We run warehouse storage grids in which robots on top fetch and return goods in bins. At the grid's edge, people still move single items from bin to bin by hand. We want an enclosed robotic picking workstation to do it.

1. Volume: 150 a year. It is a middle-priced product.
2. The maker builds small industrial robots and their guards in its own sheet-metal and machine shop. Only simple tooling pays at this volume.
3. Grid: it serves three neighbouring columns, 705 mm apart. The grid's robots lower and lift bins plumb, centred 305 mm behind the grid's face. We may use the columns to 650 mm behind the face. Above the bins' way the face must be closed up to 3.3 m.
4. Bins: 649 x 449 x 330 mm outside, 603 x 403 mm inside, up to 35 kg full. One bin must be able to change while the others are worked.
5. Goods: up to 5.8 kg, lying anywhere in a bin. Each has a smooth face at least 70 mm across, or 85 mm if it weighs over 3.5 kg. Many are leaky cartons.
6. Room: 4.2 m along the grid and 2.0 m out from it, controls included. A door may swing into the aisle. The floor is concrete and may be drilled. Total mass is at most 1,100 kg without bins.
7. Supply: 400 V three-phase, 16 A, 6 kW. There is no compressed air.
8. Hall: dry, up to 35 °C.
9. Safety to ISO 10218. A technician needs a doorway at least 900 mm wide and must be able to set the machine up with the door open. An emergency stop must not drop the item.
10. No hoist reaches the place for the controls. Two people must be able to put them up, with no lift over 50 kg.

**Design reasoning**

**Getting the bins out from under the robots**

I start at the grid's face, because the bins and the robots above them are fixed. An arm could reach into the columns, but the face would then be open and the arm would share space with the robots. It would also be a long reach: from an axis 1,225 mm before the face, the far corner of an outer bin is 2.0 m away. So the bins come out. Each column gets a shuttle with 550 mm of stroke, from 305 mm behind the face to 245 mm before it. At the inner end the bin's rim is 35 mm behind the glazing, so a robot can lift it plumb.

The tray runs on two profile rails and is driven by a rack and a 20-tooth pinion of 20 mm radius. Bin and tray weigh about 45 kg, and 2 m/s² takes 90 N. The gear motor's 2.5 N m gives 125 N, of which I count on 115 N. Three separate drives let one bin change while the other two are worked.

**An arm, standing on its own feet**

A gantry would need rails and a beam over the bins, in the cameras' view, and two more joints at its ram to lean the cup to a tilted carton. I choose a six-axis arm behind the bins. Its links are 575 and 676 mm between centres, after a 150 mm offset at the shoulder.

The worst place is the outer bin's far corner at floor level. The centre of a 60 mm cup must stand 1,510 mm from the first axis there. With the wrist 299 mm below the shoulder and the tool 197 mm beyond the wrist, the arm reaches 150 + √(1,251² − 299²) + 197 = 1,562 mm.

Hanging the arm from the roof would shake the cameras. It stands on a pedestal anchored apart from the guard. A concrete block of that size weighs 0.64 x 0.62 x 0.71 x 2,400 = 676 kg and would break the mass limit. A welded steel frame with four 80 mm square tubes weighs about 120 kg and leaves room inside for the vacuum source. Its top is ground flat after welding.

**Holding on without compressed air**

Ejectors are out. A small vacuum pump pulls deeper but moves too little air for leaky cartons, so I take a two-stage side-channel blower and set the relief valve to 450 mbar. The 75 mm cup seals on 69 mm, which gives 0.045 x 3,739 = 168 N. That is twice what 5.8 kg needs while it is lifted at 4.7 m/s². The 60 mm cups give 103 N, for goods to 3.5 kg.

Each cup sits on a steel holder held by a ring magnet, and the arm changes cups in a fork rack. A sprung slide with 30 mm of travel takes up errors in height. A key and a square keep the item from swivelling.

**Six joints**

I estimate 19 kg for the lower arm, 8 for the elbow, 7 for the forearm and 3 for the wrist, with 7 kg at the flange. Stretched out level, the shoulder carries (19 x 0.29 + 8 x 0.58 + 7 x 0.85 + 3 x 1.25 + 7 x 1.45) x 9.81 = 294 N m. Lifting at 4.7 m/s² brings it to at most 435 N m. A 3.2 N m motor through 156:1 gives 390 N m continuously after losses, and 750 N m at peak.

The elbow needs about 100 N m, or 150 when lifting, against 150 rated and 350 peak. With the cup upright, the bend axis needs 7 x 9.81 x 0.197 = 13.5 N m, or 20 when lifting, against 24. Leaned to a tilted carton it can need 7 x 14.5 x 0.337 = 34 N m: under the 50 peak, but the time spent so has to be worked out. Twist sees about 6 N m from sideways motion, against 18. Roll sees up to 20 N m when the stem is turned sideways, against 25. The swing turns about 39 kg m². At 2.3 m/s² on the load that takes 56 N m, against 265.

Shoulder, elbow and bend are forks. One cheek holds the reducer and the belt; the bolted cheek holds a second bearing and the cables. A motor in line with the shoulder would stand about 250 mm out from the middle; with the belt, the cover ends at 160 mm. Swing and roll have hollow reducers, so the harness passes through their centres. The roll tube leaves 16 mm, so motors 5 and 6 share one cable whose coupling is 15 mm across.

The links are sand-cast A356 with walls of about 7 mm. Die-casting tools do not pay at 150 a year, and milling hollow links from solid wastes most of the block. As a 118 x 126 mm box, the lower arm's plain tube sees 750,000 / 114,000 = 7 MPa at the drive's peak, so casting and stiffness set the wall there; the fork cheeks are still to be calculated. Each link needs cores, draft and 2 to 3 mm of stock on its machined faces. The seven covers are moulded PC-ABS on foam gaskets, with steel sleeves that stop the squeeze.

**A guard that is sawn, not welded**

A welded frame would need straightening and a large coating oven. I use 45 mm aluminium profile, sawn and drilled, with aluminium panels below 1.2 m and 5 mm polycarbonate above. Bars join by an M8 screw into the core of the next bar. Under each head a plate spreads 14 kN over 176 mm² of the slot's lips, which is 80 MPa. Three cameras sit on a roof strip above the bins. The door takes the right front bay.

**Controls that two people can carry**

A finished rack would be far over 50 kg. The bare sheet column with its wing weighs about 40 kg. Two people stand it up and anchor it, then build the floor case and the wall cabinet onto it. The heaviest device is the 38 kg drive controller, which slides in from the front.

On a stop, the drives brake under power and the contactors drop 0.5 s later. The blower is fed ahead of them, and its valve stays as last set, so the cup keeps its item, provided braking stays within 2.3 m/s² sideways. In 0.5 s that stops 1.15 m/s, so a loaded arm must go no faster; that limit isn't set yet. A key switch and a pendant with an enabling switch allow set-up at 250 mm/s with the door open.

**Building and servicing it**

The arm is built from the foot upward, with each joint's reducer, motor and belt in place before the next joint is begun. Stations and pedestal are anchored first, then come arm, walls, roof and door. The first axis's belt and motor come out downward through a hatch in the pedestal's top. The harness parts under the foot and under the elbow cover, so a new belt goes over its free end.

**Check against the brief**

- Volume and tooling: met, with patterns, simple moulds and cut sheet. Price: not costed.
- Grid: met. The stations end 570 mm behind the face, and the glazing reaches 3.32 m.
- Bins and separate changes: met, with 56 mm between bins and a drive for each.
- Payload and cup sizes: met by the sums above for a tight seal. Leaks lower the 450 mbar; how far is to be measured, and grip on real cartons is to be tested.
- Picking anywhere: the reach is met. The flange is only 274 mm above the cup's lip, so for items under about 110 mm tall the wrist dips below the bin's rim and, close to the near wall, must turn the stem sideways. The strip along the near wall isn't shown: arm and hose have to be run through it in the model, then tested. A longer tool would clear the rim but load the wrist more.
- Room: met, at 3.78 m by 1.79 m over the handle and the pendant's lead.
- Mass: about 1,020 kg of 1,100 by estimate (stations and apron 190, pedestal with blower and cup rack 205, arm 80, guard with cameras 310, screen and controls 235); too close to call until the parts' masses are added up and the first cell is weighed.
- Supply: 13.8 A of 16 A, met. The nameplates add up to about 7 kW if everything peaks together, so 6 kW is missed until the drive controller limits the arm's accelerations to keep the total under it. The design still lacks that setting; how low it must be, and what picking speed it costs, is to be measured.
- Heat: 360 m³/h keeps the pedestal within 15 K of the hall even with all 1.8 kW inside. At 35 °C that is 50 °C, and 46 °C in the controls' case; whether blower and drive controller may run so hot is to be asked of their makers. The cabinet is to be tested.
- Doorway: met, 1,035 mm, though inside only about 450 mm remains between the cup rack's frame and the wall. Stop and set-up functions are provided, but the speed limit that keeps the item on the cup in a stop is still to be set; conformity to ISO 10218 is to be assessed, that gap included; if it is too narrow, the cup rack must move.
- Lifts: met, 40 kg.

Some weak spots stay open. The joints can reach past the guard, so the controller's safe zones must hold the arm inside. The 2,455 mm hose is too short for some wrist attitudes, which the controller must also avoid; if a pick needs one, the hose must be longer. The drive tubes' bearings are only 0.01 mm tight, to keep their running clearance; whether they creep in warm aluminium is to be worked out. There are many screw sizes. Raw sheet edges cut hands, so every sheet is deburred all round, holes included, before it is bent or coated, which costs shop time. Only the holes for clinch nuts and earth studs stay as cut: these need the full edge to grip, and then fill the hole.

design.py (build123d, millimetres) builds the pieces and their assembly, and ends with product, the parts list, where each made piece names the folder of its shop programs. Its other words: bodies: what moves as one, the first standing still; joins: how the copies of a body hold; joints: a tree, each at 0 in the pose drawn; stops: copies that meet at the end of a range; couples: gears, screws, belts and cables; followers: pushed along until they touch; springs: their two ends; cables: drawn only; order: each copy with the way it comes from, and how far; show: about six seconds of the product at work; stands: false if it is held, hung or bolted down; mounted: what a wall, door or bench holds; pushed: stays until it is moved on; carries: the load of its use; yearly: how many are made in a year; spec: the ratings, loads, sizes and flows of such a product; drives: what moves each axis; tools: tool points with their payload. Part 1 of 7:

FILE: design.py
"""Enclosed piece-picking cell: guard, three bin shuttles, a six-axis arm with a suction tool, roof cameras, screen and control rack."""

import math
from bisect import bisect
from collections import defaultdict, namedtuple
from functools import cache
from itertools import accumulate

from build123d import *


X, Y, Z = Vector(1, 0, 0), Vector(0, 1, 0), Vector(0, 0, 1)
UP, DOWN = (Align.CENTER, Align.CENTER, Align.MIN), (Align.CENTER, Align.CENTER, Align.MAX)
PITCH = {3: 0.5, 4: 0.7, 5: 0.8, 6: 1, 8: 1.25, 10: 1.5, 12: 1.75, 16: 2}  # ISO metric coarse
CLEAR = {3: 3.4, 4: 4.5, 5: 5.5, 6: 6.6, 8: 9, 10: 11, 12: 13.5, 16: 17.5}  # ISO 273 medium
CAP_HEAD = {3: 5.5, 4: 7, 5: 8.5, 6: 10, 8: 13, 10: 16, 12: 18, 16: 24}  # ISO 4762
BUTTON_HEAD = {3: 5.7, 4: 7.6, 5: 9.5, 6: 10.5, 8: 14}  # ISO 7380
SUNK_HEAD = {4: 8.96, 6: 13.44}  # ISO 10642
CLINCH = {4: (5.4, 7.9, 2), 5: (6.4, 8.7, 2), 6: (8.7, 11, 4)}  # self-clinching nuts: hole, body, height
HEX_KEY = {3: 2.5, 4: 3, 5: 4, 6: 5, 8: 6, 10: 8, 12: 10, 16: 14}
STOCK, DRAFT, LEAD_IN = 2, math.tan(math.radians(1.5)), 0.5  # of castings and their seats
END_STOCK, END_DRAFT = 3, math.tan(math.radians(1.1))  # of the faces that stand across the parting

# ---- Guard: y = 0 is the face of the grid
GRID = 705
BAYS = (-GRID, 0, GRID)
WIDTH, DEPTH, HEIGHT = 2300, 1720, 2670
BAR, SLOT, LIP, CORE_BORE, ACCESS = 45, 10.2, 4.5, 6.8, 14.5  # profile 45, slot 10
HALF = BAR / 2
CONNECTOR = (18, 20, 3)  # along the slot, across it, thick: the plate under each joint screw's head spreads 14 kN over 176 mm2 of the lips
JOINT_SEAT = LIP + CONNECTOR[2]
POST_CAP = 3
REAR_BAY = 635
WAIST = 1200
POST_X, FRONT_Y, TOP_Z = WIDTH / 2 - HALF, HALF - DEPTH, HEIGHT - HALF
MID_POST_X = 47.5
BEAM_L, REAR_RAIL_L, SIDE_RAIL_L = WIDTH - 2 * BAR, REAR_BAY - 2 * BAR, DEPTH - REAR_BAY - 2 * BAR
FRONT_RAIL_L = MID_POST_X + POST_X - BAR
RAIL_LEVELS = (HALF, WAIST, TOP_Z)
ROOF_RAIL_X, BEARER_X = 395, 200
LAMP_RAIL_L, END_RAIL_L = GRID - 2 * BEARER_X - BAR, POST_X - GRID - BEARER_X - BAR
DOOR_GAP, DOOR_Z = 5, 20
DOOR_X0, DOOR_X1 = MID_POST_X + BAR + DOOR_GAP, POST_X - BAR - DOOR_GAP  # middles of the stiles
DOOR_H, DOOR_RAIL_L = HEIGHT - BAR - DOOR_GAP - DOOR_Z, DOOR_X1 - DOOR_X0 - BAR
DOOR_LEVELS = (DOOR_Z + HALF, WAIST, DOOR_Z + DOOR_H - HALF)
HINGE_LEVELS, HINGE_OUT, LEAF_T = (100, WAIST, 2240), 9, 6
TIE_LEVELS = (400, 2250)
PANEL_T, PANE_T, PANEL_BITE, GASKET_BITE, GASKET_GRIP = 3, 5, 11, 13, 0.75
LOW_H, HIGH_H = WAIST - HALF - BAR, TOP_Z - WAIST - BAR
SILL_Z, HEAD_Z = 1100, 3300  # of the grid's glazing, which goes on upward
MULLIONS = [(k - 1.5) * GRID for k in range(4)]
MULLION_L = HEAD_Z - SILL_Z - BAR
Opening = namedtuple("Opening", "w h t")
REAR_PANEL, REAR_PANE = Opening(REAR_RAIL_L, LOW_H, PANEL_T), Opening(REAR_RAIL_L, HIGH_H, PANE_T)
SIDE_PANEL, SIDE_PANE = Opening(SIDE_RAIL_L, LOW_H, PANEL_T), Opening(SIDE_RAIL_L, HIGH_H, PANE_T)
FRONT_PANEL, FRONT_PANE = Opening(FRONT_RAIL_L, LOW_H, PANEL_T), Opening(FRONT_RAIL_L, HIGH_H, PANE_T)
DOOR_PANEL = Opening(DOOR_RAIL_L, DOOR_LEVELS[1] - DOOR_LEVELS[0] - BAR, PANEL_T)
DOOR_PANE = Opening(DOOR_RAIL_L, DOOR_LEVELS[2] - DOOR_LEVELS[1] - BAR, PANE_T)
GRID_PANE = Opening(GRID - BAR, MULLION_L, PANE_T)
WALL_PORT_Y, WALL_PORT_Z, WALL_PORT_D = -800, 120, 80  # cable entry in the right wall

# ---- Roof cameras
ROOF_Y = -REAR_BAY / 2
CAMERA_PLATE = (445, 480, 3)
CRADLE, CRADLE_T = (290, 240, 78), 3
CAMERA_L, CAMERA_WINDOW = 210, (220, 170)
PLATE_SCREWS, CRADLE_SCREWS = (2 * BEARER_X, 380), (262, 190)
CAMERA_SCREWS = [(x, 40) for x in (-90, 90)]
READER_X = 680

# ---- Bin stations
BIN, BIN_INSIDE, BIN_FOOT = (649, 449, 330), (603, 403), (620, 420)
BIN_Y, BIN_Z, STROKE = -245, 690, 550  # at the end of the stroke the bin's rim is 35 behind the glazing, so a grid robot lifts it plumb
APRON_Y, APRON_TOP, APRON_W, LEDGE_Z, LEDGE = -550, 850, 2100, 270, 120
STATION_T, APRON_T = 3, 2
GUIDE_H, GUIDE_X, GUIDE_L, GUIDE_PITCH = 28, 200, 940, 60  # profile rail 15
BED_Z, BED_W, BED_Y0, BED_Y1 = BIN_Z - STATION_T - GUIDE_H, 560, APRON_Y + APRON_T, 570
TRESTLE_D = 60
SHUTTLE_MID = BIN_Y + STROKE / 2
CARRIAGE_W, CARRIAGE_L, CARRIAGE_PITCH, RAIL_STRIP_T = 34, 61, 250, 6  # two carriages on each rail
MODULE, PINION_TEETH, PINION_FACE, GEAR_FACE, RACK_BACK, GEAR_RACK_L = 2, 20, 16, 20, 40, STROKE + 44

# ---- Pedestal
ARM_Y, ARM_Z = -1225, 730
PLATE_T, FACE_STOCK = 20, 0.5  # the pedestal's top and both faces of the adapter are ground flat, and left bare where they meet each other and the foot
PEDESTAL, TOP_T, BASE_T, ADAPTER_T = (640, 620), PLATE_T - FACE_STOCK, 12, PLATE_T - 2 * FACE_STOCK
PEDESTAL_H = ARM_Z - ADAPTER_T
LEG, LEG_WALL, LEG_INSET, SKIN_T, SKIN_Z = 80, 6, 10, 1.5, 90
LEG_X, LEG_Y = (PEDESTAL[0] - LEG) / 2 - LEG_INSET, (PEDESTAL[1] - LEG) / 2 - LEG_INSET
LEG_L = PEDESTAL_H - TOP_T - BASE_T
SKIN_SCREWS = (130, 640)
ADAPTER_W, ADAPTER_Y0, ADAPTER_Y1 = 320, -205, 150
HOSE_D, HOSE_PORT, HOSE_PORT_D, BLOWER_AT = 50, (-170, -245), 66, (-60, -135)
BELT_WINDOW, BELT_WINDOW_Y = (128, 224), -60  # the first axis's belt and motor come out downward through it
YOKE_Y, YOKE_T, YOKE_H, YOKE_BAR, YOKE_FOOT = 300, 6, 380, 55, 60
CUP_RACK, CUP_RACK_X, CUP_RACK_Z, CUP_PITCH = (200, 470, 100), 545, 1040, 85
FORK_FOOT, FORK_H, FORK_REACH = 14, 58, 95  # the comb that holds the spare cups
STRUT_X = (185, 305)  # the foot of the strut under the rack's free end
GRIP_CAMERA_AT, GRIP_CAMERA_RISE = (-70, 195), 32  # it looks out under the shoulder, through the accessory frame, at the item over the bins

# ---- Arm: lengths between the axes
SHOULDER_Y, SHOULDER_Z, LOWER_ARM_L, ELBOW_RISE, FOREARM_L, FLANGE_L = 150, 545, 575, 40, 675, 90
TOOL_LEAN = 15

# Bought drive parts
Motor = namedtuple("Motor", "side length pilot pcd screw shaft reach")
MOTOR_1000, MOTOR_750 = Motor(80, 150, 70, 90, 5, 19, 28), Motor(80, 135, 70, 90, 5, 19, 28)
MOTOR_200, MOTOR_150 = Motor(60, 105, 50, 70, 4, 11, 17), Motor(40, 105, 30, 46, 3, 8, 20)
SHUTTLE_MOTOR = Motor(56, 140, 32, 46, 4, 11, 20)
# On axes 2, 3 and 5 the housing turns and the output stands, which adds one to the unit's ratio.
Reducer = namedtuple("Reducer", "od flange pcd count screw body depth rise out_d out_pcd out_count out_screw shaft bore ratio")
REDUCER_1 = Reducer(181, 14, 164, 12, 6, 146, 40, 30, 118, 92, 8, 8, 50, 40, -81)
REDUCER_2 = Reducer(159, 14, 144, 12, 6, 126, 36, 28, 108, 86, 8, 8, 19, 0, 104)
REDUCER_3 = Reducer(142, 11, 130, 12, 5, 114, 24, 24, 96, 74, 8, 6, 19, 0, 81)
REDUCER_4 = Reducer(95, 8, 84, 8, 3, 74, 26, 19, 62, 40, 6, 4, 26, 21, -50)
REDUCER_5 = Reducer(90, 6, 80, 6, 4, 66, 9, 15, 56, 44, 6, 4, 11, 0, 81)
REDUCER_6 = Reducer(79, 6, 70, 8, 3, 58, 22, 14, 52, 38, 4, 5, 16, 8, -50)
Bearing = namedtuple("Bearing", "bore od width")
BEARING_60, BEARING_50, BEARING_30 = Bearing(60, 78, 10), Bearing(50, 65, 7), Bearing(30, 42, 7)
BEARING_35, BEARING_18 = Bearing(35, 44, 5), Bearing(18, 24, 4)  # for the free ends of the cable tubes
Tooth = namedtuple("Tooth", "pitch width land back height face")
HTD5, HTD3 = Tooth(5, 15, 0.57, 1.17, 2, 20), Tooth(3, 9, 0.38, 0.85, 1.15, 13)


class Stage(namedtuple("Stage", "tooth driven driver teeth")):
    """A toothed belt round the driven pulley, at the origin, and the motor's pulley, on +x."""

    def radius(self, teeth):
        return teeth * self.tooth.pitch / math.tau

    @property
    def span(self):
        big, small, span = self.radius(self.driven), self.radius(self.driver), self.teeth * self.tooth.pitch / 2
        for _ in range(12):
            slope = math.asin((big - small) / span)
            span = (self.teeth * self.tooth.pitch - big * (math.pi + 2 * slope) - small * (math.pi - 2 * slope)) / (2 * math.cos(slope))
        return span

    @property
    def slope(self):
        return math.asin((self.radius(self.driven) - self.radius(self.driver)) / self.span)

    @property
    def turns(self):
        """How each pulley stands so that its grooves take the belt's teeth."""
        top = 90 - math.degrees(self.slope)
        return top, top + math.degrees(self.span * math.cos(self.slope) % self.tooth.pitch / self.radius(self.driver))


STAGE_1, STAGE_2, STAGE_3 = Stage(HTD5, 48, 32, 88), Stage(HTD5, 36, 24, 116), Stage(HTD5, 30, 24, 120)
STAGE_4, STAGE_5 = Stage(HTD3, 48, 40, 90), Stage(HTD3, 40, 40, 145)
# A motor hangs on a slotted plate in a window of the casting; the belt runs `lift` above that wall.
Mount = namedtuple("Mount", "window screws screw plate t lift")
MOUNT_80 = Mount((92, 84), (44, 100), 6, (86, 114), 4, 11)
MOUNT_60 = Mount((70, 64), (36, 77), 4, (66, 86), 3, 6)
TENSION = 2  # travel of a motor plate, each way
# A keyed pulley or pinion is bored and keywayed right through. An end washer clamps its hub to the shaft's shoulder
SHAFT_STEP, SHAFT_SHOULDER, HUB_WALL = 3, 2, 5  # the shoulder's height above the wall, and its width
END_WASHERS = {4: (16, 3, 12), 6: (32, 4, 20)}  # by the screw: diameter, thickness, the screw's length

# Axes 2, 3 and 5 are forks: a cast cheek with the belt, a bolted cheek with the cables, and the next link's hub between them.
# x runs from the axis to the motor, z outward through the belt cheek. An outline is the hull of circles (x, y, r).
Fork = namedtuple("Fork", "gap wall rim crown edge outline screws screw hub_r reducer motor mount stage bearing dowel")
SHOULDER = Fork(88, 14, 138, 160, 10, ((0, 0, 88), (120, -28, 68), (STAGE_2.span, 0, 78), (120, 28, 68)),
                ((0, 180), (0, 105), (1, -90), (2, -55), (2, 0), (2, 55), (3, 90), (0, -105)), 4, 90, REDUCER_2, MOTOR_1000, MOUNT_80, STAGE_2, BEARING_60, 6)
ELBOW = Fork(79, 12, 110, 131, 9, ((0, 0, 77), (120, -8, 70), (STAGE_3.span, 0, 76), (120, 8, 70)),
             ((0, 180), (0, 105), (1, -90), (2, -45), (2, 45), (3, 90), (0, -105)), 4, 80, REDUCER_3, MOTOR_750, MOUNT_80, STAGE_3, BEARING_50, 6)
WRIST = Fork(45, 8, 62, 80, 7, ((0, 0, 52), (STAGE_5.span, -13, 45), (215, 0, 40), (STAGE_5.span, 13, 45)),
             ((0, 130), (0, -130), (1, -90), (2, -40), (2, 40), (3, 90)), 3, 52, REDUCER_5, MOTOR_200, MOUNT_60, STAGE_5, BEARING_50, 4)
SHOULDER_MOTOR_ANGLE = 229  # from +y toward +z
HUB_GAP, PILOT, COVER_WALL, COVER_SEAT = 2, 2, 3, 4
FOAM_T, GASKET_T, LIMITER = 1.5, 1, {3: 4.2, 4: 5.4}  # a gasket as cut and as squeezed; the steel sleeves that stop the cover screws there
WALL = 7  # of the arm's castings
# Mastering: at zero a pin passes the cable cheek into the hub (axes 2, 3, 5), or the skirt into the foot (axis 1).
# A gauge bridges two small seats on axis 4, and goes from the flange's dowel to the seat in the nose on axis 6.
ZERO_PIN, ZERO_SEAT, SWING_ZERO, PLUG_L = 6, 4, 103, 4

# Foot and swing
FOOT_R, FOOT_H, FOOT_BOLTS, FOOT_FLANGE, FOOT_DECK = 112, 245, 184, 22, 78
FOOT_BOX_W, FOOT_BOX_Y, FOOT_WINDOW, FOOT_WINDOW_Z = 148, -198, (100, 104), 156
FOOT_DOWELS = [(-100, 62), (100, -62)]
FOOT_DOWEL_D, FOOT_DOWEL_DEPTH, DOWEL_FLOAT = 10, 12, 1  # the first dowel locates the foot in a hole; the second only clocks it, in a slot with so much room each way
# The first axis's stop: a screw on the skirt pushes a dog against one of two lugs of the foot, so the swing ends just past 180 degrees each way.
DOG_Y, DOG_L, DOG_W, DOG_T, DOG_SWING, DOG_PLAY, PIVOT_L = -165, 53, 10, 10, 21, 1, 12
DOG_LUG_Y, DOG_LUG_L, DOG_PAD_W, DOG_POCKET_R = -138, 20, 68, 7  # the lugs are cast as one rib, and the dog's way is milled through it
STOP_Z, STOP_SEAT, STOP_SLEEVE = FOOT_H + 12, FOOT_R - 5, 8
PLUG_PLATE, PLUG_SCREWS, PLUG_Z, PLUG_X = (124, 128, 5), (112, 116), -27, 24.5
POWER_THREAD, SIGNAL_THREAD, PLUG_OUT = 36, 32, 72
BRAKE_BUTTONS, BRAKE_THREAD = [(x, z) for z in (36, 14) for x in (-24, 0, 24)], 12  # each frees one axis
MOTOR_LEADS, SCANNER_LEAD = {1: 9, 2: 9, 3: 9, 4: 7, 5: 7, 6: 5}, 4  # diameters; 4 x 1, 4 x 0.5 and 4 x 0.25 mm2, each with a brake pair and a screened encoder pair
WRIST_TRUNK = 9  # motors 5 and 6 share one cable as far as the wrist, so that its coupling, 15 across, has the roll tube's 16 bore to itself
BOARD, BOARD_SCREWS, BOARD_Z, BOARD_LIFT, BOARD_PLUG_X, BOARD_RELEASE_X = (88, 48, 1.6), (80, 40), 24, 14, 37, 28
CELL_AT = (2, -14.4)
SWING_TOP, SWING_FLOOR, SWING_HATCH, HATCH_SCREWS = 451, FOOT_H + REDUCER_1.rise + 14, 112, 92
HATCH_T = 3
SWING_BRIDGE = ((-30, 347, 48), (45, 352, 45), (58, 430, 24), (-60, 436, 18))
SLEEVE_1, SLEEVE_4, JOURNAL_L = (36, 2), (19, 1.5), 12  # cable tubes
STEADY_CLEAR, STEADY_GAP = 4, 0.03  # a cable tube's bearing sits so far beyond the pulley, whose press would close its seat, and is bonded in so much play
TUBE_BEARING_FIT = 0.01  # a drive tube's own bearing is tight on both rings, so on each only lightly
PRESS, BEARING_FIT, PILOT_PLAY, SPIGOT_PLAY, GLUE_GAP = 0.04, 0.02, 0.04, 0.02, 0.1
# Where a spigot or a first dowel already centres a joint, a diamond pin clocks it, with its lands across the line between the two.
DIAMOND_DOWELS = {"Diamond dowel 4x12": (4, 12, 6, 1), "Diamond dowel 6x16": (6, 16, 7, 1), "Dowel 6x20": (6, 20, 6, 5)}  # diameter; length of the pin, of its head and of its round guide
DIAMOND_W, DIAMOND_FLANK = 0.8, 30  # the head's width in diameters, and the angle of its flanks
DIAMOND_PLAY, DIAMOND_FIT = 0.02, 0.01  # head and guide slip in their holes, and the shank between them is tight: f7 and p6 in H7
BEARING_FLOAT = 1  # a fork's second bearing slides on its greased trunnion, so that the reducer alone locates the hub
SCANNER_PLATE, SCANNER_PLATE_T = [(-54, -170), (195, -170), (245, -85), (235, -42), (110, -42), (80, -62), (30, -99), (-20, -99), (-54, -128)], 6  # y and z from the shoulder
SCANNER_PLATE_SCREWS, SCANNERS, SCANNER_SCREWS = [(-10, -114), (-40, -146)], [(198, -70, 20), (150, -138, 20)], 30  # the scanners' places, and how far they look up
SCANNER_LEAD_HOLE, SCANNER_LEAD_D, SCANNER_LEAD_X = (-50, 352), 16, 3  # the second lead's coupling, 10 across, passes beside the first lead
# Sections of the flowing links: place along the link, two edges in the arm's plane, two edges across it, fullness
LOWER_ARM_ROWS = [(20, -78, 78, -78, 78, 4), (100, -69, 69, -72, 72, 4), (170, -61, 61, -64, 64, 4), (240, -59, 59, -63, 63, 4), (300, -61, 61, -68, 68, 4), (345, -63, 63, -72, 72, 4)]
ELBOW_BACK, ELBOW_FRONT = -84, 175
ELBOW_ROWS = [(ELBOW_BACK - END_STOCK, -78, 96, -68, 68, 5), (-30, -76, 100, -69, 69, 4.5), (40, -66, 102, -68, 68, 4), (100, -32, 100, -63, 63, 3), (145, -17, 97, -57, 57, 2.1), (ELBOW_FRONT + END_STOCK, -16, 96, -56, 56, 2)]
ELBOW_COVER, ELBOW_COVER_Z, ELBOW_COVER_SCREWS, ELBOW_CABLE_HOLE = (128, 164, 56), 9, (116, 84), (38, 44)
FOREARM_END, FOREARM_R, FOREARM_FLANGE, FOREARM_PCD, FOREARM_SPIGOT = 370, 40, 54, 94, 78
# The collar is screwed to the wrist housing on the bench, and then to the forearm from inside, through plugged holes in the wrist's bridge
COLLAR_T, COLLAR_LAP, COLLAR_SEAT, COLLAR_PCD, DRIVER_HOLE = 12, 3, 76, 63, 10
WRIST_BACK = FOREARM_END - FOREARM_L
WRIST_ROWS = [(WRIST_BACK - END_STOCK, -54, 54, -54, 54, 2), (-290, -54, 54, -54, 54, 2), (-268, -46, 46, -44, 44, 2.2), (-235, -44, 44, -41, 41, 2.6), (-190, -46, 46, -41, 41, 3)]
TILT_NOSE, TILT_NOSE_R, TILT_BACK = 66, 41, -74
# Motor 6's lead is tied to a post on the tilt body, which stands in the hollow trunnion beside the plug. From there it lies in a coil in the cable cheek,
# which winds up and opens as axis 5 turns: 600 of free lead, bent between radii of 27 and 39.
LOOP_R, LOOP_BEND, LOOP_STEP, LOOP_STEPS = 32, 15, 67.5, 12
POST_FOOT, POST_Z, SADDLE_H, TONGUE_L, TONGUE_W = 32.5, 14.5, 5, 20, 12
RING_OD, RING_ID, RING_H, RING_BOSS = 136, 100, 44, 14
LOWER_RING, UPPER_RING = (-185, 262), (-15, 195)  # y and z from the shoulder, and from the elbow
TUBE_1, TUBE_4 = (74, 64, 4, 7, 48), (45, 38, 3, 6, 28)  # drive tubes: flange, bolt circle, screw, height of the reducer's input end, spigot

# Tool, on a flange to ISO 9409-1-40-4-M6
FLANGE_D, FLANGE_PCD, FLANGE_PILOT = 50, 40, 25
TOOL_REACH, STEM_D, STEM_SEAT, SHANK_D, SOCKET_D, SOCKET_L = 107, 22, 21, 18, 28, 40
TOOL_TOP, TOOL_END, TOOL_D, TOOL_COLLAR, TOOL_BORE = 110, -130, 44, 52, 36
SLIDE_D, SLIDE_BORE, SLIDE_END, SLIDE_HEAD, SLIDE_TRAVEL, BUSH_L = 30, 22, -210, 14, 30, 30
SPRING_SEAT = -26
# At 450 mbar the large cup holds 168 N: twice what 5.8 kg asks at 4.7 m/s2 upward or 2.3 m/s2 sideways, to which the controller limits such an item.
# The spare cups hold 103 N, for small goods to 3.5 kg. The magnet's 140 N on the holder and the vacuum's 32 N keep the holder on until the cup lets go.
CUP_D, SPARE_CUP_D, CUP_H, CUP_NECK = 75, 60, 42, 12
MAGNET_H, HOLDER_D, HOLDER_H, HOLDER_RIM, HOLDER_SOCKET = 8, 44, 14, 3, 9
HOLDER_TOP = SLIDE_END - MAGNET_H
# The item cannot swivel: a key in the bush runs in the slide's keyway, and the slide's nose is a square in the holder's socket.
# A flat on the holder keeps it so turned in the rack's fork. It faces across the stem, which lies along the rack while cups are changed.
SLIDE_KEY, KEY_FLOOR, KEY_PLAY = (5, 20), 12.8, 0.1  # DIN 6885 A 5 x 5 x 20
DRIVE_SQUARE, DRIVE_R, DRIVE_PLAY, HOLDER_PILOT, HOLDER_FLAT = 26, 9, 0.1, 3, 18.5

# ---- Screen and rack
SHEET_T = 2
SCREEN, SCREEN_X, SCREEN_Z = (615, 550, 58), 1548, 1312
DISPLAY, DISPLAY_RISE, BUTTON_DROP = (546, 340), 58, -215
BUTTONS = {"Start button": -190, "Reset button": -135, "Stop button": 12}
STRIP_H, STRIP_DISPLAYS, STRIP_WINDOW = 120, (-220, -5, 210), (84, 62)
CLAMP_LEVELS, VESA = (1420, 1530), 100
RACK_X0, RACK_X1, RACK_Y, RACK_D, RACK_H = 1490, 2310, -265, 145, 1905
WING_L, WING_H, WING_TIP = 300, 300, 45
CABINET, CABINET_X = (760, 328, 750), 1885
CASE, DOOR_RETURN, DOOR_PLAY = (1024, 335, 940), 22, 2.5
CABINET_Z, CASE_X = RACK_H - CABINET[2] / 2, RACK_X0 + CASE[0] / 2
ISOLATOR_AT = (255, 258)
DIN_LEVELS = (170, -120)
STUD_D, STUD_L, LUG_T, LUG_L = 6, 10, 1, 26  # earth studs and ring terminals
LEAD_HOLE_D = 20  # for snap bushes


# ================================================================ Features
Holes = namedtuple("Holes", "points way d depth kind", defaults=["drill"])  # kind: drill, tap, ream or spot (flat bottom)
Cut = namedtuple("Cut", "plane outline height hollow seat island", defaults=[0, False, 0])  # milled down to its plane; hollow: the size that is open already


def plane(point, way, x=None):
    return Plane(origin=point, z_dir=way, x_dir=x or (Y if abs(Vector(way).X) > 0.9 else X))


def facing(point, way, x=None):
    return plane(point, way, x).location


def grid(w, h, x=0, y=0):
    return [(x + i * w / 2, y + j * h / 2) for i, j in ((-1, -1), (1, -1), (1, 1), (-1, 1))]


def polar(pcd, count, start=0):
    return [(pcd / 2 * math.cos(a), pcd / 2 * math.sin(a)) for a in (math.radians(start + 360 * k / count) for k in range(count))]


def holes(on, spots, d, depth, kind="drill"):
    return Holes([on.from_local_coords((x, y, 0)) for x, y in spots], on.z_dir, d, depth, kind)


def disc(d, x=0, y=0):
    return ((x, y, d / 2),)


def oblong(w, h, r, x=0, y=0):
    return tuple((u, v, r) for u, v in grid(w - 2 * r, h - 2 * r, x, y))


def grown(outline, by):
    return tuple((x, y, r + by) for x, y, r in outline)


def tangents(outline):
    """The straight sides of a hull of circles, which are listed against the clock."""
    sides = []
    for (x0, y0, r0), (x1, y1, r1) in zip(outline, outline[1:] + outline[:1]):
        a = math.atan2(y1 - y0, x1 - x0) - math.acos((r0 - r1) / math.hypot(x1 - x0, y1 - y0))
        sides.append(((x0 + r0 * math.cos(a), y0 + r0 * math.sin(a)), (x1 + r1 * math.cos(a), y1 + r1 * math.sin(a))))
    return sides


def hull(outline, z=0):
    if len(outline) == 1:
        return Wire.make_circle(outline[0][2], Plane(origin=(*outline[0][:2], z)))
    sides, edges = tangents(outline), []
    for (a, b), (c, _) in zip(sides, sides[1:] + sides[:1]):
        a, b, c = Vector(*a, z), Vector(*b, z), Vector(*c, z)
        edges += [Edge.make_line(a, b), Edge.make_tangent_arc(b, b - a, c)]
    return Wire(edges)


def prism(on, outline, z0, z1):
    return Solid.extrude(Face(hull(outline, z0)), (0, 0, z1 - z0)).moved(on.location)


def lofted(on, outline, *levels):
    """An outline that grows or shrinks from level to level: (z, by how much)."""
    return Solid.make_loft([hull(grown(outline, by), z) for z, by in levels], ruled=True).moved(on.location)


def drafted(on, outline, z0, z1, widest=0):
    """Full size at the parting, and leaning in from there."""
    return lofted(on, outline, *[(z, -DRAFT * abs(z - widest)) for z in sorted({z0, z1, min(max(widest, z0), z1)})])


def turned(on, *profile):
    """A body of revolution about the plane's normal, from (radius, height) corners."""
    return Solid.revolve(Face(Wire.make_polygon([(r, 0, z) for r, z in profile])), 360, Axis.Z).moved(on.location)


def drill(*groups):
    """Takes holes out of the part that is being built. A thread is drawn at its major diameter, with the tap drill running on under it."""
    for points, way, d, depth, kind in groups:
        r, end = ((d - PITCH[d]) / 2, depth + 2.5 * PITCH[d]) if kind == "tap" else (d / 2 - 0.1, depth + 0.5) if kind == "ream" else (d / 2, depth)
        step = [(r, -depth), (r, -end)] if end > depth else []
        add([turned(plane(p, way), (0, 0), (d / 2, 0), (d / 2, -depth), *step, (0, -end - (0 if kind == "spot" else 0.364 * r))) for p in points], mode=Mode.SUBTRACT)


def mill(*cuts):
    """Takes machined faces and seats out of the part that is being built. A seat gets its lead-in."""
    for on, outline, height, _, seat, island in cuts:
        r, low = outline[0][2], height - LEAD_IN
        centre = on.shift_origin(on.from_local_coords((*outline[0][:2], 0)))
        if island:
            add(turned(centre, (island / 2, 0), (r, 0), (r, height), (island / 2 - LEAD_IN, height), (island / 2, low)), mode=Mode.SUBTRACT)
        elif seat:
            add(turned(centre, (0, 0), (r, 0), (r, low), (r + LEAD_IN, height), (0, height)), mode=Mode.SUBTRACT)
        else:
            add(prism(on, outline, 0, height), mode=Mode.SUBTRACT)


def seat(mouth, d, depth, hollow=0):
    return Cut(mouth.offset(-depth), disc(d), depth, hollow, True)


def threads(*groups):
    return [{"male": False, "d": h.d, "pitch": PITCH[h.d], "from": p, "to": p - h.way * h.depth} for h in groups for p in h.points]


def stud(d, start, end, pitch=None, male=True):
    return [{"male": male, "d": d, "pitch": pitch or PITCH[d], "from": [0, 0, start], "to": [0, 0, end]}]


def folded(on, line, t, z0, z1):
    """Sheet of thickness t that lies left of the line, bent to an inside radius of t, from z0 to z1 along the plane's normal."""
    line = [Vector(*p, z0) for p in line]
    ways = [(b - a).normalized() for a, b in zip(line, line[1:])]
    lefts = [Z.cross(w) for w in (ways[0], *ways, ways[-1])]
    inner = [p + (a + b) * (t / (1 + a.dot(b))) for p, a, b in zip(line, lefts, lefts[1:])]
    face = Face(Wire.make_polygon(line + inner[::-1]))
    for k in range(1, len(line) - 1):
        left_turn = ways[k - 1].cross(ways[k]).Z > 0
        for corner, outside in ((line[k], left_turn), (inner[k], not left_turn)):
            face = face.fillet_2d(2 * t if outside else t, [min(face.vertices(), key=lambda v: (Vector(v) - corner).length)])
    return Solid.extrude(face, (0, 0, z1 - z0)).moved(on.location)


def pan(w, h, depth, t):
    """A sheet on z = 0 with four flanges folded up (down, if the depth is negative), to outside sizes."""
    channel = lambda size: [(-size / 2, depth), (-size / 2, 0), (size / 2, 0), (size / 2, depth)][::1 if depth > 0 else -1]
    return [folded(Plane.XZ, channel(w), t, 2 * t - h / 2, h / 2 - 2 * t), folded(Plane.YZ, channel(h), t, 2 * t - w / 2, w / 2 - 2 * t)]


def pierce(on, spots, d, depth):
    """Plain round openings from the plane inward."""
    add([prism(on, disc(d, x, y), -depth, 0) for x, y in spots], mode=Mode.SUBTRACT)


def clinch_holes(*groups):
    """The holes in a sheet for its self-clinching nuts; a group's depth is the sheet's thickness."""
    add([prism(plane(p, way), disc(CLINCH[d][0]), -t, 0) for points, way, d, t, _ in groups for p in points], mode=Mode.SUBTRACT)


def window(on, outlines, depth):
    add([prism(on, outline, -depth, 0) for outline in outlines], mode=Mode.SUBTRACT)


def slotted(length, d, x=0, y=0, upright=False):
    u, v = (0, length / 2) if upright else (length / 2, 0)
    return ((x - u, y - v, d / 2), (x + u, y + v, d / 2))


# ================================================================ Flowing bodies
def link_section(x, y0, y1, z0, z1, n):
    """The outline across x. n: 2 an ellipse, 6 nearly square. Both halves lean in from z = 0 by the draft."""
    y, half, edges = (y0 + y1) / 2, (y1 - y0) / 2, []
    for high in (z1, z0):
        lean = DRAFT * abs(high) * min(n - 2, 1)
        turns = [k * math.pi / 400 for k in range(401)]
        rise = [abs(math.sin(t)) ** (2 / n) if 0 < k < 400 else 0 for k, t in enumerate(turns)]
        fine = [Vector(x, y + (half - lean * r) * math.copysign(abs(math.cos(t)) ** (2 / n), math.cos(t)), high * r) for t, r in zip(turns, rise)]
        run = [0, *accumulate((b - a).length for a, b in zip(fine, fine[1:]))]
        spots = [(bisect(run, s := run[-1] * k / 12) - 1, s) for k in range(1, 12)]
        points = [fine[0], *(fine[i] + (fine[i + 1] - fine[i]) * ((s - run[i]) / (run[i + 1] - run[i])) for i, s in spots), fine[-1]]
        ways = [Vector(0, -lean, way * high).normalized() * (run[-1] / 12) for way in (1, -1)]
        edges.append(Edge.make_spline(points, ways, parameters=list(range(13)), scale=False))
    return Wire(edges)


def link_body(on, rows, wall=0, start=None, end=None, count=14):
    """A smooth solid through the rows, on curves that never overshoot them; with a wall, the room inside, from start to end."""
    rates = [[(v - u) / (b[0] - a[0]) for u, v in zip(a, b)] for a, b in zip(rows, rows[1:])]
    slopes = [rates[0], *([2 * p * q / (p + q) if p * q > 0 else 0 for p, q in zip(a, b)] for a, b in zip(rates, rates[1:])), rates[-1]]
    start, end, sections = rows[0][0] if start is None else start, rows[-1][0] if end is None else end, []
    for i in range(count):
        x = start + (end - start) * i / (count - 1)
        k = min(bisect([r[0] for r in rows], x) - 1, len(rows) - 2)
        h = rows[k + 1][0] - rows[k][0]
        t = (x - rows[k][0]) / h
        _, y0, y1, z0, z1, n = [(1 + 2 * t) * (1 - t) ** 2 * a + t * (1 - t) ** 2 * h * p + t * t * (3 - 2 * t) * b + t * t * (t - 1) * h * q
                                for a, b, p, q in zip(rows[k], rows[k + 1], slopes[k], slopes[k + 1])]
        sections.append(on * link_section(x, y0 + wall, y1 - wall, z0 + wall, z1 - wall, n))
    return Solid.make_loft(sections)


# ================================================================ Arm: castings
# Each link is drawn upright about its own axis. body: the casting's outside with its stock.
# room: what the core leaves open, with the decks, seats and holes in it
SHOULDER_WAY = Vector(0, math.cos(math.radians(SHOULDER_MOTOR_ANGLE)), math.sin(math.radians(SHOULDER_MOTOR_ANGLE)))
SWING_FORK = plane((0, SHOULDER_Y, SHOULDER_Z), -X, SHOULDER_WAY)
LOWER_ARM_FORK = plane((0, 0, LOWER_ARM_L), -X, -Z)
WRIST_FORK = plane((0, 0, 0), -X, -Y)
HUB = plane((0, 0, 0), -X, Y)
ALONG_Z = plane((0, 0, 0), X, Z)
FOOT_DRIVE = plane((0, 0, FOOT_DECK), -Z, -Y)
ELBOW_DRIVE = plane((0, ELBOW_BACK, ELBOW_RISE), -Y, -Z)


def flipped(on):
    return Plane(origin=on.origin, x_dir=on.x_dir, z_dir=-on.z_dir)


def flange_spots(reducer):
    return polar(reducer.pcd, reducer.count, 180 / reducer.count)


def output_spots(reducer):
    return polar(reducer.out_pcd, reducer.out_count, 0 if reducer is REDUCER_6 else 180 / reducer.out_count)


def mount_spots(mount, stage):
    return grid(*mount.screws, stage.span)


def motor_window(mount, stage):
    return oblong(*mount.window, 12, stage.span)


def cover_spots(fork):
    """Screws in the middle of the rim: each on one of the outline's circles, at an angle."""
    reach = lambda k: fork.outline[k][2] - DRAFT * (fork.rim - fork.gap) - fork.edge / 2
    return [(fork.outline[k][0] + reach(k) * math.cos(math.radians(a)), fork.outline[k][1] + reach(k) * math.sin(math.radians(a))) for k, a in fork.screws]


def dowel_spots(fork):
    return [(fork.stage.span, side * fork.mount.screws[1] / 2) for side in (-1, 1)]


def rim_outline(fork):
    return grown(fork.outline, -DRAFT * (fork.rim - fork.gap))


def cheek(fork, on, relief=0):
    return drafted(on, fork.outline, fork.gap + relief, fork.rim + STOCK, fork.gap)


def cheek_pocket(fork, on):
    floor, inside = fork.gap + fork.wall + STOCK, grown(rim_outline(fork), -fork.edge)
    lean = DRAFT * (fork.rim - floor)
    return lofted(on, inside, (floor, -lean - 2), (floor + 2, -lean), (fork.rim + STOCK + 0.1, DRAFT * STOCK))


def cheek_cuts(fork, on):
    inside = grown(rim_outline(fork), -fork.edge - DRAFT * (fork.rim - fork.gap - fork.wall) - 0.5)
    return [Cut(on.offset(fork.rim), grown(rim_outline(fork), 4), STOCK + 1, 2 * (rim_outline(fork)[0][2] - fork.edge - 2)),
            Cut(on.offset(fork.gap + fork.wall), inside, STOCK + 3)]


def cover_holes(fork, on):
    return holes(on.offset(fork.rim), cover_spots(fork), fork.screw, 2.5 * fork.screw, "tap")


def fork_room(fork, on):
    """The belt pocket, and the motor's window through both ends of the bridge."""
    opening = motor_window(fork.mount, fork.stage)
    return [cheek_pocket(fork, on), prism(on, opening, 0, fork.gap + fork.wall + STOCK + 1), prism(on, opening, -fork.gap - STOCK - 0.1, 0)]


def fork_cuts(fork, on, bridge_face):
    return [*cheek_cuts(fork, on), Cut(on.offset(fork.gap - 0.5), disc(fork.reducer.shaft + 6), fork.wall + 0.5), bridge_face,
            seat(flipped(on).offset(-fork.gap), fork.reducer.out_d, PILOT)]


def fork_holes(fork, on):
    floor, back, screw = on.offset(fork.gap + fork.wall), flipped(on).offset(fork.gap), fork.mount.screw
    return [cover_holes(fork, on),
            holes(floor, output_spots(fork.reducer), CLEAR[fork.reducer.out_screw], fork.wall),
            holes(floor, mount_spots(fork.mount, fork.stage), screw, fork.wall + 6, "tap"),
            holes(back, mount_spots(fork.mount, fork.stage), screw, 3.5 * screw, "tap"),
            holes(back, dowel_spots(fork), fork.dowel, 1.5 * fork.dowel, "ream")]


def hub_seat(fork):
    return fork.gap + PILOT - fork.reducer.rise


def hub_deck(fork):
    return min(fork.reducer.depth, 2.4 * fork.reducer.screw) + 1


def hub(fork):
    half = fork.gap - HUB_GAP + STOCK
    return drafted(HUB, disc(2 * (fork.hub_r + DRAFT * half)), -half, half)


def hub_walls(fork):
    """What stays solid in a hub: the reducer's deck and the bearing's wall."""
    return [prism(HUB, disc(2 * fork.hub_r), hub_seat(fork) - hub_deck(fork), 2 * fork.gap),
            prism(HUB, disc(fork.bearing.od + 20), -2 * fork.gap, HUB_GAP + fork.bearing.width + 4 - fork.gap)]


def hub_room(fork):
    reducer, deck, out = fork.reducer, hub_seat(fork) + STOCK, fork.gap - HUB_GAP + STOCK + 0.1
    low, far = hub_seat(fork) - hub_deck(fork), HUB_GAP + fork.bearing.width + 4 - fork.gap
    inner, shoulder = fork.hub_r - WALL + 1, fork.bearing.od / 2 - 2.5
    return turned(HUB, (0, out), (reducer.od / 2 + 2, out), (reducer.od / 2 + 2, deck), (reducer.body / 2 - STOCK, deck), (reducer.body / 2 - STOCK, low - 1),
                  (inner - 4, low - 1), (inner, low - 5), (inner, far + 5), (inner - 4, far + 1), (shoulder, far + 1), (shoulder, -out), (0, -out))


def hub_cuts(fork):
    reducer, half, across = fork.reducer, fork.gap - HUB_GAP, 2 * fork.hub_r + 8
    return [Cut(HUB.offset(half), disc(across), STOCK + 1, reducer.od), Cut(HUB.offset(hub_seat(fork)), disc(reducer.od + 2), STOCK + 1, reducer.body - 6),
            seat(HUB.offset(hub_seat(fork)), reducer.body, hub_deck(fork) + 1.5, reducer.body - 2 * STOCK),
            Cut(flipped(HUB).offset(half), disc(across), STOCK + 1, fork.bearing.od - 6),
            seat(flipped(HUB).offset(half), fork.bearing.od - BEARING_FIT, fork.bearing.width, fork.bearing.od - 5)]


def zero_spot(fork):
    return -min(round((fork.bearing.od / 2 + fork.hub_r) / 2), fork.outline[0][2] - fork.edge - ZERO_PIN), 0


def hub_holes(fork, on):
    screw = fork.reducer.screw
    return [holes(HUB.offset(hub_seat(fork)), flange_spots(fork.reducer), screw, hub_deck(fork) + 1 + 2 * PITCH[screw], "tap"),
            holes(plane(X * (fork.gap - HUB_GAP), X, on.x_dir), [zero_spot(fork)], ZERO_PIN, ZERO_PIN, "ream")]


def gable(on, reach, stock=END_STOCK):
    """What is taken off the stock of a face that stands across the parting, to give it draft both ways."""
    low = stock - END_DRAFT * reach
    roof = Face(Wire.make_polygon([(x, -reach, z) for x, z in ((-reach, low), (0, stock), (reach, low), (reach, stock + 1), (-reach, stock + 1))]))
    return Solid.extrude(roof, (0, 2 * reach, 0)).moved(on.location)


def ring_boss(on, depth):
    """The boss on which a hose ring swivels; the plane is its face."""
    return turned(on, (0, STOCK), (RING_BOSS - 1, STOCK), (RING_BOSS, 6 - depth), (RING_BOSS + 4, -depth), (0, -depth)).cut(gable(on, RING_BOSS + 1, STOCK))


LOWER_BOSS = plane((0, LOWER_RING[0] + RING_OD / 2, LOWER_RING[1]), -Y)
UPPER_BOSS = plane((0, UPPER_RING[0], UPPER_RING[1] - RING_OD / 2), Z)

# ---- Foot
FOOT_TOP, FOOT_UNDER = Plane.XY.offset(FOOT_H), plane((0, 0, 0), -Z, -Y)
FOOT_BACK = plane((0, FOOT_BOX_Y, FOOT_WINDOW_Z), -Y)
FOOT_PARTING, FOOT_CABLE_HOLE = 10, (66, -22)
FOOT_BOX = oblong(FOOT_BOX_W, 150, 14, 0, FOOT_BOX_Y - 6 + 75)
DOG_PAD, DOG_PIVOT = oblong(DOG_PAD_W, 90, 14, 0, DOG_Y + 29), plane((0, DOG_Y, FOOT_H + DOG_T + DOG_PLAY - PIVOT_L), Z)
DOG_RIB = oblong(DOG_PAD_W - 2, DOG_LUG_L + 2 * STOCK, 3, 0, DOG_LUG_Y)
DOG_FACES = [oblong(DOG_PAD_W + 20, 40, DOG_POCKET_R, 0, DOG_LUG_Y + side * (DOG_LUG_L + 40) / 2) for side in (-1, 1)]
DOG_APEX = DOG_Y + (DOG_POCKET_R - DOG_W / 2) / math.sin(math.radians(DOG_SWING))
DOG_WAY = ((0, DOG_APEX, DOG_POCKET_R), *((x, DOG_APEX + y, DOG_POCKET_R) for side in (-1, 1) for x, y in polar(2 * DOG_L, 1, 90 + side * DOG_SWING)))


@cache
def foot_body():
    lean = END_DRAFT * (FOOT_H - FOOT_PARTING)
    with BuildPart() as body:
        add(drafted(Plane.XY, oblong(FOOT_BOLTS + 44, FOOT_BOLTS + 44, 20), -STOCK, FOOT_FLANGE + STOCK, FOOT_PARTING))
        add(lofted(Plane.XY, disc(2 * FOOT_R), (FOOT_PARTING, 0), (FOOT_H + STOCK, -lean)))
        add(lofted(Plane.XY, FOOT_BOX, (-STOCK, -0.3), (FOOT_PARTING, 0), (FOOT_H - 13, -lean + 0.2), (FOOT_H - 6, -lean - 5)))
        add(lofted(Plane.XY, DOG_PAD, (FOOT_H - 8, 0), (FOOT_H + STOCK, -0.5)))
        add(drafted(FOOT_TOP, DOG_RIB, 0, DOG_T))
    return body.part


@cache
def foot_room():
    inside, deck = grown(FOOT_BOX, -WALL - 1), FOOT_DECK + 12
    with BuildPart() as room:
        add(turned(Plane.XY, (0, -STOCK - 0.1), (FOOT_R - 22, -STOCK - 0.1), (FOOT_R - 22, 12), (FOOT_R - 8, 30), (FOOT_R - 9, FOOT_DECK - 6), (FOOT_R - 13, FOOT_DECK - STOCK),
                   (BEARING_50.od / 2 - 2.5, FOOT_DECK - STOCK), (BEARING_50.od / 2 - 2.5, deck), (FOOT_R - 13, deck), (FOOT_R - 9, deck + 4), (FOOT_R - 12, FOOT_H - 20),
                   (FOOT_R - 17, FOOT_H - 14), (REDUCER_1.body / 2 - STOCK, FOOT_H - 14), (REDUCER_1.body / 2 - STOCK, FOOT_H + STOCK + 0.1), (0, FOOT_H + STOCK + 0.1)))
        add(lofted(Plane.XY, inside, (-STOCK - 0.1, 0), (FOOT_DECK - STOCK, -1.5)))
        add(lofted(Plane.XY, inside, (deck, -1.5), (FOOT_H - 14, -4.5)))
        add(prism(FOOT_DRIVE, motor_window(MOUNT_80, STAGE_1), -13, STOCK + 1))
        add(prism(Plane.XY, disc(36, *FOOT_CABLE_HOLE), FOOT_DECK - 3, deck + 1))
        add([prism(FOOT_BACK, disc(18, x, y), -10, 0) for x, y in grid(*PLUG_SCREWS)], mode=Mode.SUBTRACT)  # bosses for the plug plate's screws
        add(prism(FOOT_BACK, oblong(*FOOT_WINDOW, 10), -16, 5))
    return room.part


FOOT_CUTS = [Cut(FOOT_UNDER, oblong(330, 240, 24, 46), STOCK + 1), Cut(FOOT_DRIVE, oblong(MOUNT_80.plate[0] + 12, MOUNT_80.plate[1] + 8, 12, STAGE_1.span), STOCK + 1),
             Cut(FOOT_DRIVE, disc(90), STOCK + 1, BEARING_50.od - 6), seat(FOOT_DRIVE, BEARING_50.od - TUBE_BEARING_FIT, BEARING_50.width, BEARING_50.od - 5),
             Cut(FOOT_TOP, disc(2 * FOOT_R), STOCK + 1, REDUCER_1.body - 6), seat(FOOT_TOP, REDUCER_1.body, 15, REDUCER_1.body - 2 * STOCK),
             *(Cut(FOOT_TOP, outline, DOG_T + 1) for outline in (*DOG_FACES, DOG_WAY)), Cut(FOOT_BACK, oblong(FOOT_BOX_W + 10, 160, 12, 0, 12), 6)]

FOOT_HOLES = [holes(FOOT_DRIVE, mount_spots(MOUNT_80, STAGE_1), MOUNT_80.screw, 14, "tap"),
              holes(FOOT_UNDER, [(-y, -x) for x, y in grid(FOOT_BOLTS, FOOT_BOLTS)], CLEAR[16], FOOT_FLANGE + 3),
              holes(FOOT_UNDER, [(-y, -x) for x, y in FOOT_DOWELS[:1]], FOOT_DOWEL_D, FOOT_DOWEL_DEPTH, "ream"),
              holes(FOOT_TOP, flange_spots(REDUCER_1), REDUCER_1.screw, 16, "tap"),
              holes(Plane.XY.offset(FOOT_FLANGE + STOCK + 1), grid(FOOT_BOLTS, FOOT_BOLTS), 26, STOCK + 1, "spot"),
              holes(FOOT_TOP, [(0, -SWING_ZERO)], ZERO_SEAT, 6, "ream"),
              holes(FOOT_TOP, [(0, DOG_Y)], 10.2, FOOT_H - DOG_PIVOT.origin.Z, "spot"), holes(DOG_PIVOT, [(0, 0)], 8, 16, "tap"),
              holes(FOOT_BACK, grid(*PLUG_SCREWS), 4, 9, "tap")]
DOWEL_LINE = Vector(FOOT_DOWELS[1]) - Vector(FOOT_DOWELS[0])
FOOT_SLOT = Cut(plane((*FOOT_DOWELS[1], FOOT_DOWEL_DEPTH), -Z, DOWEL_LINE), slotted(2 * DOWEL_FLOAT, FOOT_DOWEL_D), FOOT_DOWEL_DEPTH)


@cache
def make_foot():
    with BuildPart() as foot:
        add(foot_body())
        add(foot_room(), mode=Mode.SUBTRACT)
        mill(*FOOT_CUTS, FOOT_SLOT)
        drill(*FOOT_HOLES)
    return foot.part


STOP_DOG_HOLES = [holes(Plane.XY.offset(DOG_T), [(0, 0)], 10.1, DOG_T + 1, "ream")]


@cache
def make_stop_dog():
    with BuildPart() as dog:
        with BuildSketch() as outline:
            Rectangle(24, 24)
            Rectangle(DOG_W, DOG_L, align=(Align.CENTER, Align.MIN))
            fillet(outline.vertices(), 3)
        extrude(amount=DOG_T)
        drill(*STOP_DOG_HOLES)
    return dog.part


@cache
def make_stop_sleeve():
    return sleeve((CAP_HEAD[10], 2.75), STOP_SLEEVE)


# ---- Swing
SWING_SKIRT, SWING_PILOT = FOOT_H + 2, FOOT_H + REDUCER_1.rise - PILOT
SWING_HEM, SWING_UNDER, SWING_ROOF = plane((0, 0, SWING_SKIRT), -Z), plane((0, 0, SWING_PILOT), -Z), Plane.XY.offset(SWING_TOP)
STOP_FACE = plane((0, STOP_SEAT, STOP_Z), Y)


@cache
def swing_body():
    with BuildPart() as body:
        with BuildSketch(Plane.XZ) as skirt:
            Polygon((0, SWING_SKIRT - END_STOCK - 1), (FOOT_R - 4, SWING_SKIRT - END_STOCK - 1), (FOOT_R - 4, 280), (84, 300), (84, 350), (0, 375), align=None)
            fillet([v for v in skirt.vertices() if v.X > 1 and v.Y > 270], 12)
        revolve(axis=Axis.Z)
        add(gable(SWING_HEM, FOOT_R, END_STOCK + 0.6), mode=Mode.SUBTRACT)
        add(drafted(Plane.YZ, SWING_BRIDGE, -SHOULDER.gap - 4, SHOULDER.gap + STOCK))
        add(cheek(SHOULDER, SWING_FORK))
    return body.part


@cache
def swing_room():
    recess, floor = REDUCER_1.od / 2 + 8, SWING_FLOOR + STOCK
    with BuildPart() as room:
        add(turned(Plane.XY, (0, SWING_SKIRT - END_STOCK - 1), (recess, SWING_SKIRT - END_STOCK - 1), (recess, SWING_PILOT - 4), (recess - 4, SWING_PILOT), (16, SWING_PILOT), (16, floor),
                   (70, floor), (76, floor + 8), (76, 342), (SWING_HATCH / 2, 356), (SWING_HATCH / 2, SWING_TOP + 4), (0, SWING_TOP + 4)))
        add(lofted(Plane.YZ, grown(SWING_BRIDGE, -WALL - 3), (-SHOULDER.gap, -3), (4 - SHOULDER.gap, 0), (SHOULDER.gap - 18, 0), (SHOULDER.gap - 14, -3)))
        add(fork_room(SHOULDER, SWING_FORK))
    return room.part


SWING_CUTS = [*fork_cuts(SHOULDER, SWING_FORK, Cut(Plane.YZ.offset(SHOULDER.gap), oblong(184, 160, 14, 6, 379), STOCK + 2)),
              Cut(SWING_HEM, disc(2 * FOOT_R + 2), END_STOCK + 1, REDUCER_1.od + 12), seat(SWING_UNDER, REDUCER_1.out_d, PILOT, 32),
              seat(SWING_UNDER.offset(-PILOT), SLEEVE_1[0] + GLUE_GAP, SWING_FLOOR + STOCK + 1 - SWING_PILOT - PILOT, 32), Cut(SWING_ROOF, oblong(135, 150, 14), 5, SWING_HATCH - 4)]
SWING_TOOLING = holes(SWING_FORK.offset(SHOULDER.gap + SHOULDER.wall), [(-30, -56), (-30, 56), (70, -60)], CLEAR[6], SHOULDER.wall)  # they hold it on the mill, and are plugged
SWING_HOLES = [*fork_holes(SHOULDER, SWING_FORK), SWING_TOOLING, holes(SWING_UNDER.offset(-PILOT), output_spots(REDUCER_1), CLEAR[REDUCER_1.out_screw], 18),
               holes(Plane.XY.offset(SWING_FLOOR + STOCK + 1), output_spots(REDUCER_1), 15, STOCK + 1, "spot"), holes(SWING_ROOF, grid(HATCH_SCREWS, HATCH_SCREWS), 4, 10, "tap"),
               holes(plane((-SHOULDER.gap - SHOULDER.wall, SHOULDER_Y, SHOULDER_Z), -X), [(y, -z) for y, z in SCANNER_PLATE_SCREWS], CLEAR[6], SHOULDER.wall),
               holes(SWING_HEM, [(0, SWING_ZERO)], ZERO_SEAT, 42, "ream"), holes(STOP_FACE.offset(2), [(0, 0)], CAP_HEAD[10] + 1, 2, "spot"), holes(STOP_FACE, [(0, 0)], 10, 12, "tap"),
               Holes([Vector(SCANNER_LEAD_HOLE[0], 91, SCANNER_LEAD_HOLE[1])], Y, SCANNER_LEAD_D, 16)]


@cache
def make_swing():
    with BuildPart() as swing:
        add(swing_body())
        add(swing_room(), mode=Mode.SUBTRACT)
        mill(*SWING_CUTS)
        drill(*SWING_HOLES)
    return swing.part


# ---- Lower arm
LOWER_BRIDGE = disc(2 * 72, STAGE_3.span)
HUB_WEB, HUB_BOSS_R = 9, 45  # the hub's bearing wall is cored out to a web, round a boss that holds the bearing's shoulder


def web_relief(fork):
    floor, inner = HUB_GAP + HUB_WEB - fork.gap, fork.hub_r - WALL + 1
    return turned(HUB, (HUB_BOSS_R, floor + 12), (HUB_BOSS_R, floor + 3), (HUB_BOSS_R + 3, floor), (inner - 4, floor), (inner, floor + 4), (inner, floor + 12))


@cache
def lower_arm_body():
    with BuildPart() as body:
        add(link_body(ALONG_Z, LOWER_ARM_ROWS))
        add(hub(SHOULDER))
        add(drafted(LOWER_ARM_FORK, LOWER_BRIDGE, -ELBOW.gap - STOCK, ELBOW.gap + 4))
        add(cheek(ELBOW, LOWER_ARM_FORK))
        add(ring_boss(LOWER_BOSS, 61))
    return body.part


@cache
def lower_arm_room():
    with BuildPart() as room:
        add(link_body(ALONG_Z, LOWER_ARM_ROWS, WALL, 30, 335))
        add(hub_walls(SHOULDER), mode=Mode.SUBTRACT)
        add([hub_room(SHOULDER), web_relief(SHOULDER)])
        add(lofted(LOWER_ARM_FORK, grown(LOWER_BRIDGE, -WALL - 1), (14 - ELBOW.gap, -4), (18 - ELBOW.gap, 0), (ELBOW.gap - 6, 0), (ELBOW.gap - 2, -4)))
        add(fork_room(ELBOW, LOWER_ARM_FORK))
    return room.part


LOWER_ARM_CUTS = [*fork_cuts(ELBOW, LOWER_ARM_FORK, Cut(flipped(LOWER_ARM_FORK).offset(ELBOW.gap), grown(LOWER_BRIDGE, 3), STOCK + 1, 80)), *hub_cuts(SHOULDER)]
LOWER_ARM_HOLES = [*fork_holes(ELBOW, LOWER_ARM_FORK), *hub_holes(SHOULDER, SWING_FORK),
                   holes(LOWER_BOSS.offset(STOCK + 1), [(0, 0)], 2 * RING_BOSS + 2, STOCK + 1, "spot"), holes(LOWER_BOSS, [(0, 0)], 8, 16, "tap")]


@cache
def make_lower_arm():
    with BuildPart() as arm:
        add(lower_arm_body())
        add(lower_arm_room(), mode=Mode.SUBTRACT)
        mill(*LOWER_ARM_CUTS)
        drill(*LOWER_ARM_HOLES)
    return arm.part


# ---- Elbow housing
ELBOW_NOSE = plane((0, ELBOW_FRONT, ELBOW_RISE), Y)
ELBOW_REAR = plane((0, ELBOW_BACK, ELBOW_COVER_Z), -Y)


@cache
def elbow_housing_body():
    with BuildPart() as body:
        add(link_body(Plane.YZ, ELBOW_ROWS))
        add([gable(ELBOW_NOSE, 60), gable(ELBOW_REAR, 92)], mode=Mode.SUBTRACT)
        add(hub(ELBOW))
        add(ring_boss(UPPER_BOSS, 34))
    return body.part


@cache
def elbow_housing_room():
    with BuildPart() as room:
        add(link_body(Plane.YZ, ELBOW_ROWS, WALL, ELBOW_BACK + 9, ELBOW_FRONT - 11))
        add(hub_walls(ELBOW), mode=Mode.SUBTRACT)
        add(hub_room(ELBOW))
        add(prism(ELBOW_NOSE, disc(REDUCER_4.body - 2 * STOCK), -13, END_STOCK + 0.1))
        add(prism(ELBOW_DRIVE, disc(BEARING_30.od - 5), -14, END_STOCK + 0.1))
        add(prism(ELBOW_DRIVE, motor_window(MOUNT_60, STAGE_4), -45, END_STOCK + 0.1))
    return room.part


ELBOW_HOUSING_CUTS = [*hub_cuts(ELBOW), Cut(ELBOW_NOSE, disc(120), END_STOCK + 1, REDUCER_4.body - 6), seat(ELBOW_NOSE, REDUCER_4.body, 12, REDUCER_4.body - 2 * STOCK),
                      Cut(ELBOW_REAR, oblong(146, 184, 24), END_STOCK + 1), seat(ELBOW_DRIVE, BEARING_30.od - TUBE_BEARING_FIT, BEARING_30.width, BEARING_30.od - 5)]
ELBOW_HOUSING_HOLES = [*hub_holes(ELBOW, LOWER_ARM_FORK), holes(ELBOW_NOSE, flange_spots(REDUCER_4), REDUCER_4.screw, 12, "tap"),
                       holes(ELBOW_DRIVE, mount_spots(MOUNT_60, STAGE_4), MOUNT_60.screw, 12, "tap"), holes(ELBOW_REAR, grid(*ELBOW_COVER_SCREWS), 4, 12, "tap"),
                       holes(plane((0, ELBOW_BACK, 0), -Y), [ELBOW_CABLE_HOLE], 20, 12), holes(Plane.XY.offset(ELBOW_ROWS[-1][2] + STOCK), [(0, ELBOW_FRONT - 6)], ZERO_SEAT, 5 + STOCK, "ream"),
                       holes(UPPER_BOSS.offset(STOCK + 1), [(0, 0)], 2 * RING_BOSS + 2, STOCK + 1, "spot"), holes(UPPER_BOSS, [(0, 0)], 8, 16, "tap")]


@cache
def make_elbow_housing():
    with BuildPart() as housing:
        add(elbow_housing_body())
        add(elbow_housing_room(), mode=Mode.SUBTRACT)
        mill(*ELBOW_HOUSING_CUTS)
        drill(*ELBOW_HOUSING_HOLES)
    return housing.part


# ---- Forearm, about z, which runs along axis 4 from the elbow
FOREARM_BELL, FOREARM_PILOT = ELBOW_FRONT + 2, ELBOW_FRONT + REDUCER_4.rise - PILOT
FOREARM_WEB, FOREARM_COLLAR = FOREARM_PILOT + 10, FOREARM_END - COLLAR_T
FOREARM_TIP, FOREARM_NECK = FOREARM_COLLAR + COLLAR_LAP, 52
FOREARM_HEM, FOREARM_REAR, FOREARM_FACE = plane((0, 0, FOREARM_BELL), -Z), plane((0, 0, FOREARM_PILOT), -Z), Plane.XY.offset(FOREARM_TIP)
FOREARM_SCREWS, COLLAR_SCREWS = polar(FOREARM_PCD, 6, 30), polar(COLLAR_PCD, 6, 30)
WRIST_DOWEL, COLLAR_DOWEL, CLOCK_PIN = polar(FOREARM_PCD, 1), polar(COLLAR_PCD, 1), (4, 12)  # a dowel in each of the collar's joints keeps axis 5 square to the zero of axis 4
CLOCK_DEPTH = CLOCK_PIN[1] / 2


@cache
def forearm_body():
    with BuildPart() as body:
        with BuildSketch(Plane.XZ):
            with BuildLine():
                Polyline((56, 200), (56, FOREARM_BELL - END_STOCK), (0, FOREARM_BELL - END_STOCK), (0, FOREARM_TIP + END_STOCK), (FOREARM_R, FOREARM_TIP + END_STOCK), (FOREARM_R, 275))
                Spline((FOREARM_R, 275), (56, 200), tangents=((0, -1), (0, -1)))
            make_face()
        revolve(axis=Axis.Z)
        add([gable(FOREARM_HEM, 58), gable(FOREARM_FACE, FOREARM_R + 2)], mode=Mode.SUBTRACT)
    return body.part


@cache
def forearm_room():
    bell, bore, out = REDUCER_4.od / 2 + 2.5, FOREARM_R - WALL + 1, FOREARM_TIP + END_STOCK + 0.1
    return turned(Plane.XY, (0, FOREARM_BELL - END_STOCK - 0.1), (bell, FOREARM_BELL - END_STOCK - 0.1), (bell, FOREARM_PILOT - 2), (bell - 2, FOREARM_PILOT), (7, FOREARM_PILOT), (7, FOREARM_WEB + STOCK),
                  (45, FOREARM_WEB + STOCK), (48, FOREARM_WEB + 6), (46, 222), (37, 252), (bore, 275), (bore, FOREARM_TIP - 34), (FOREARM_NECK / 2, FOREARM_TIP - 18), (FOREARM_NECK / 2, out), (0, out))


FOREARM_CUTS = [Cut(FOREARM_HEM, disc(120), END_STOCK + 1, REDUCER_4.od), seat(FOREARM_REAR, REDUCER_4.out_d, PILOT), Cut(FOREARM_FACE, disc(2 * FOREARM_R + 8), END_STOCK + 1, FOREARM_NECK - 4),
                Cut(FOREARM_FACE.offset(-COLLAR_LAP - 0.5), disc(2 * FOREARM_R + 30), COLLAR_LAP + 0.5, 0, True, COLLAR_SEAT - PILOT_PLAY)]
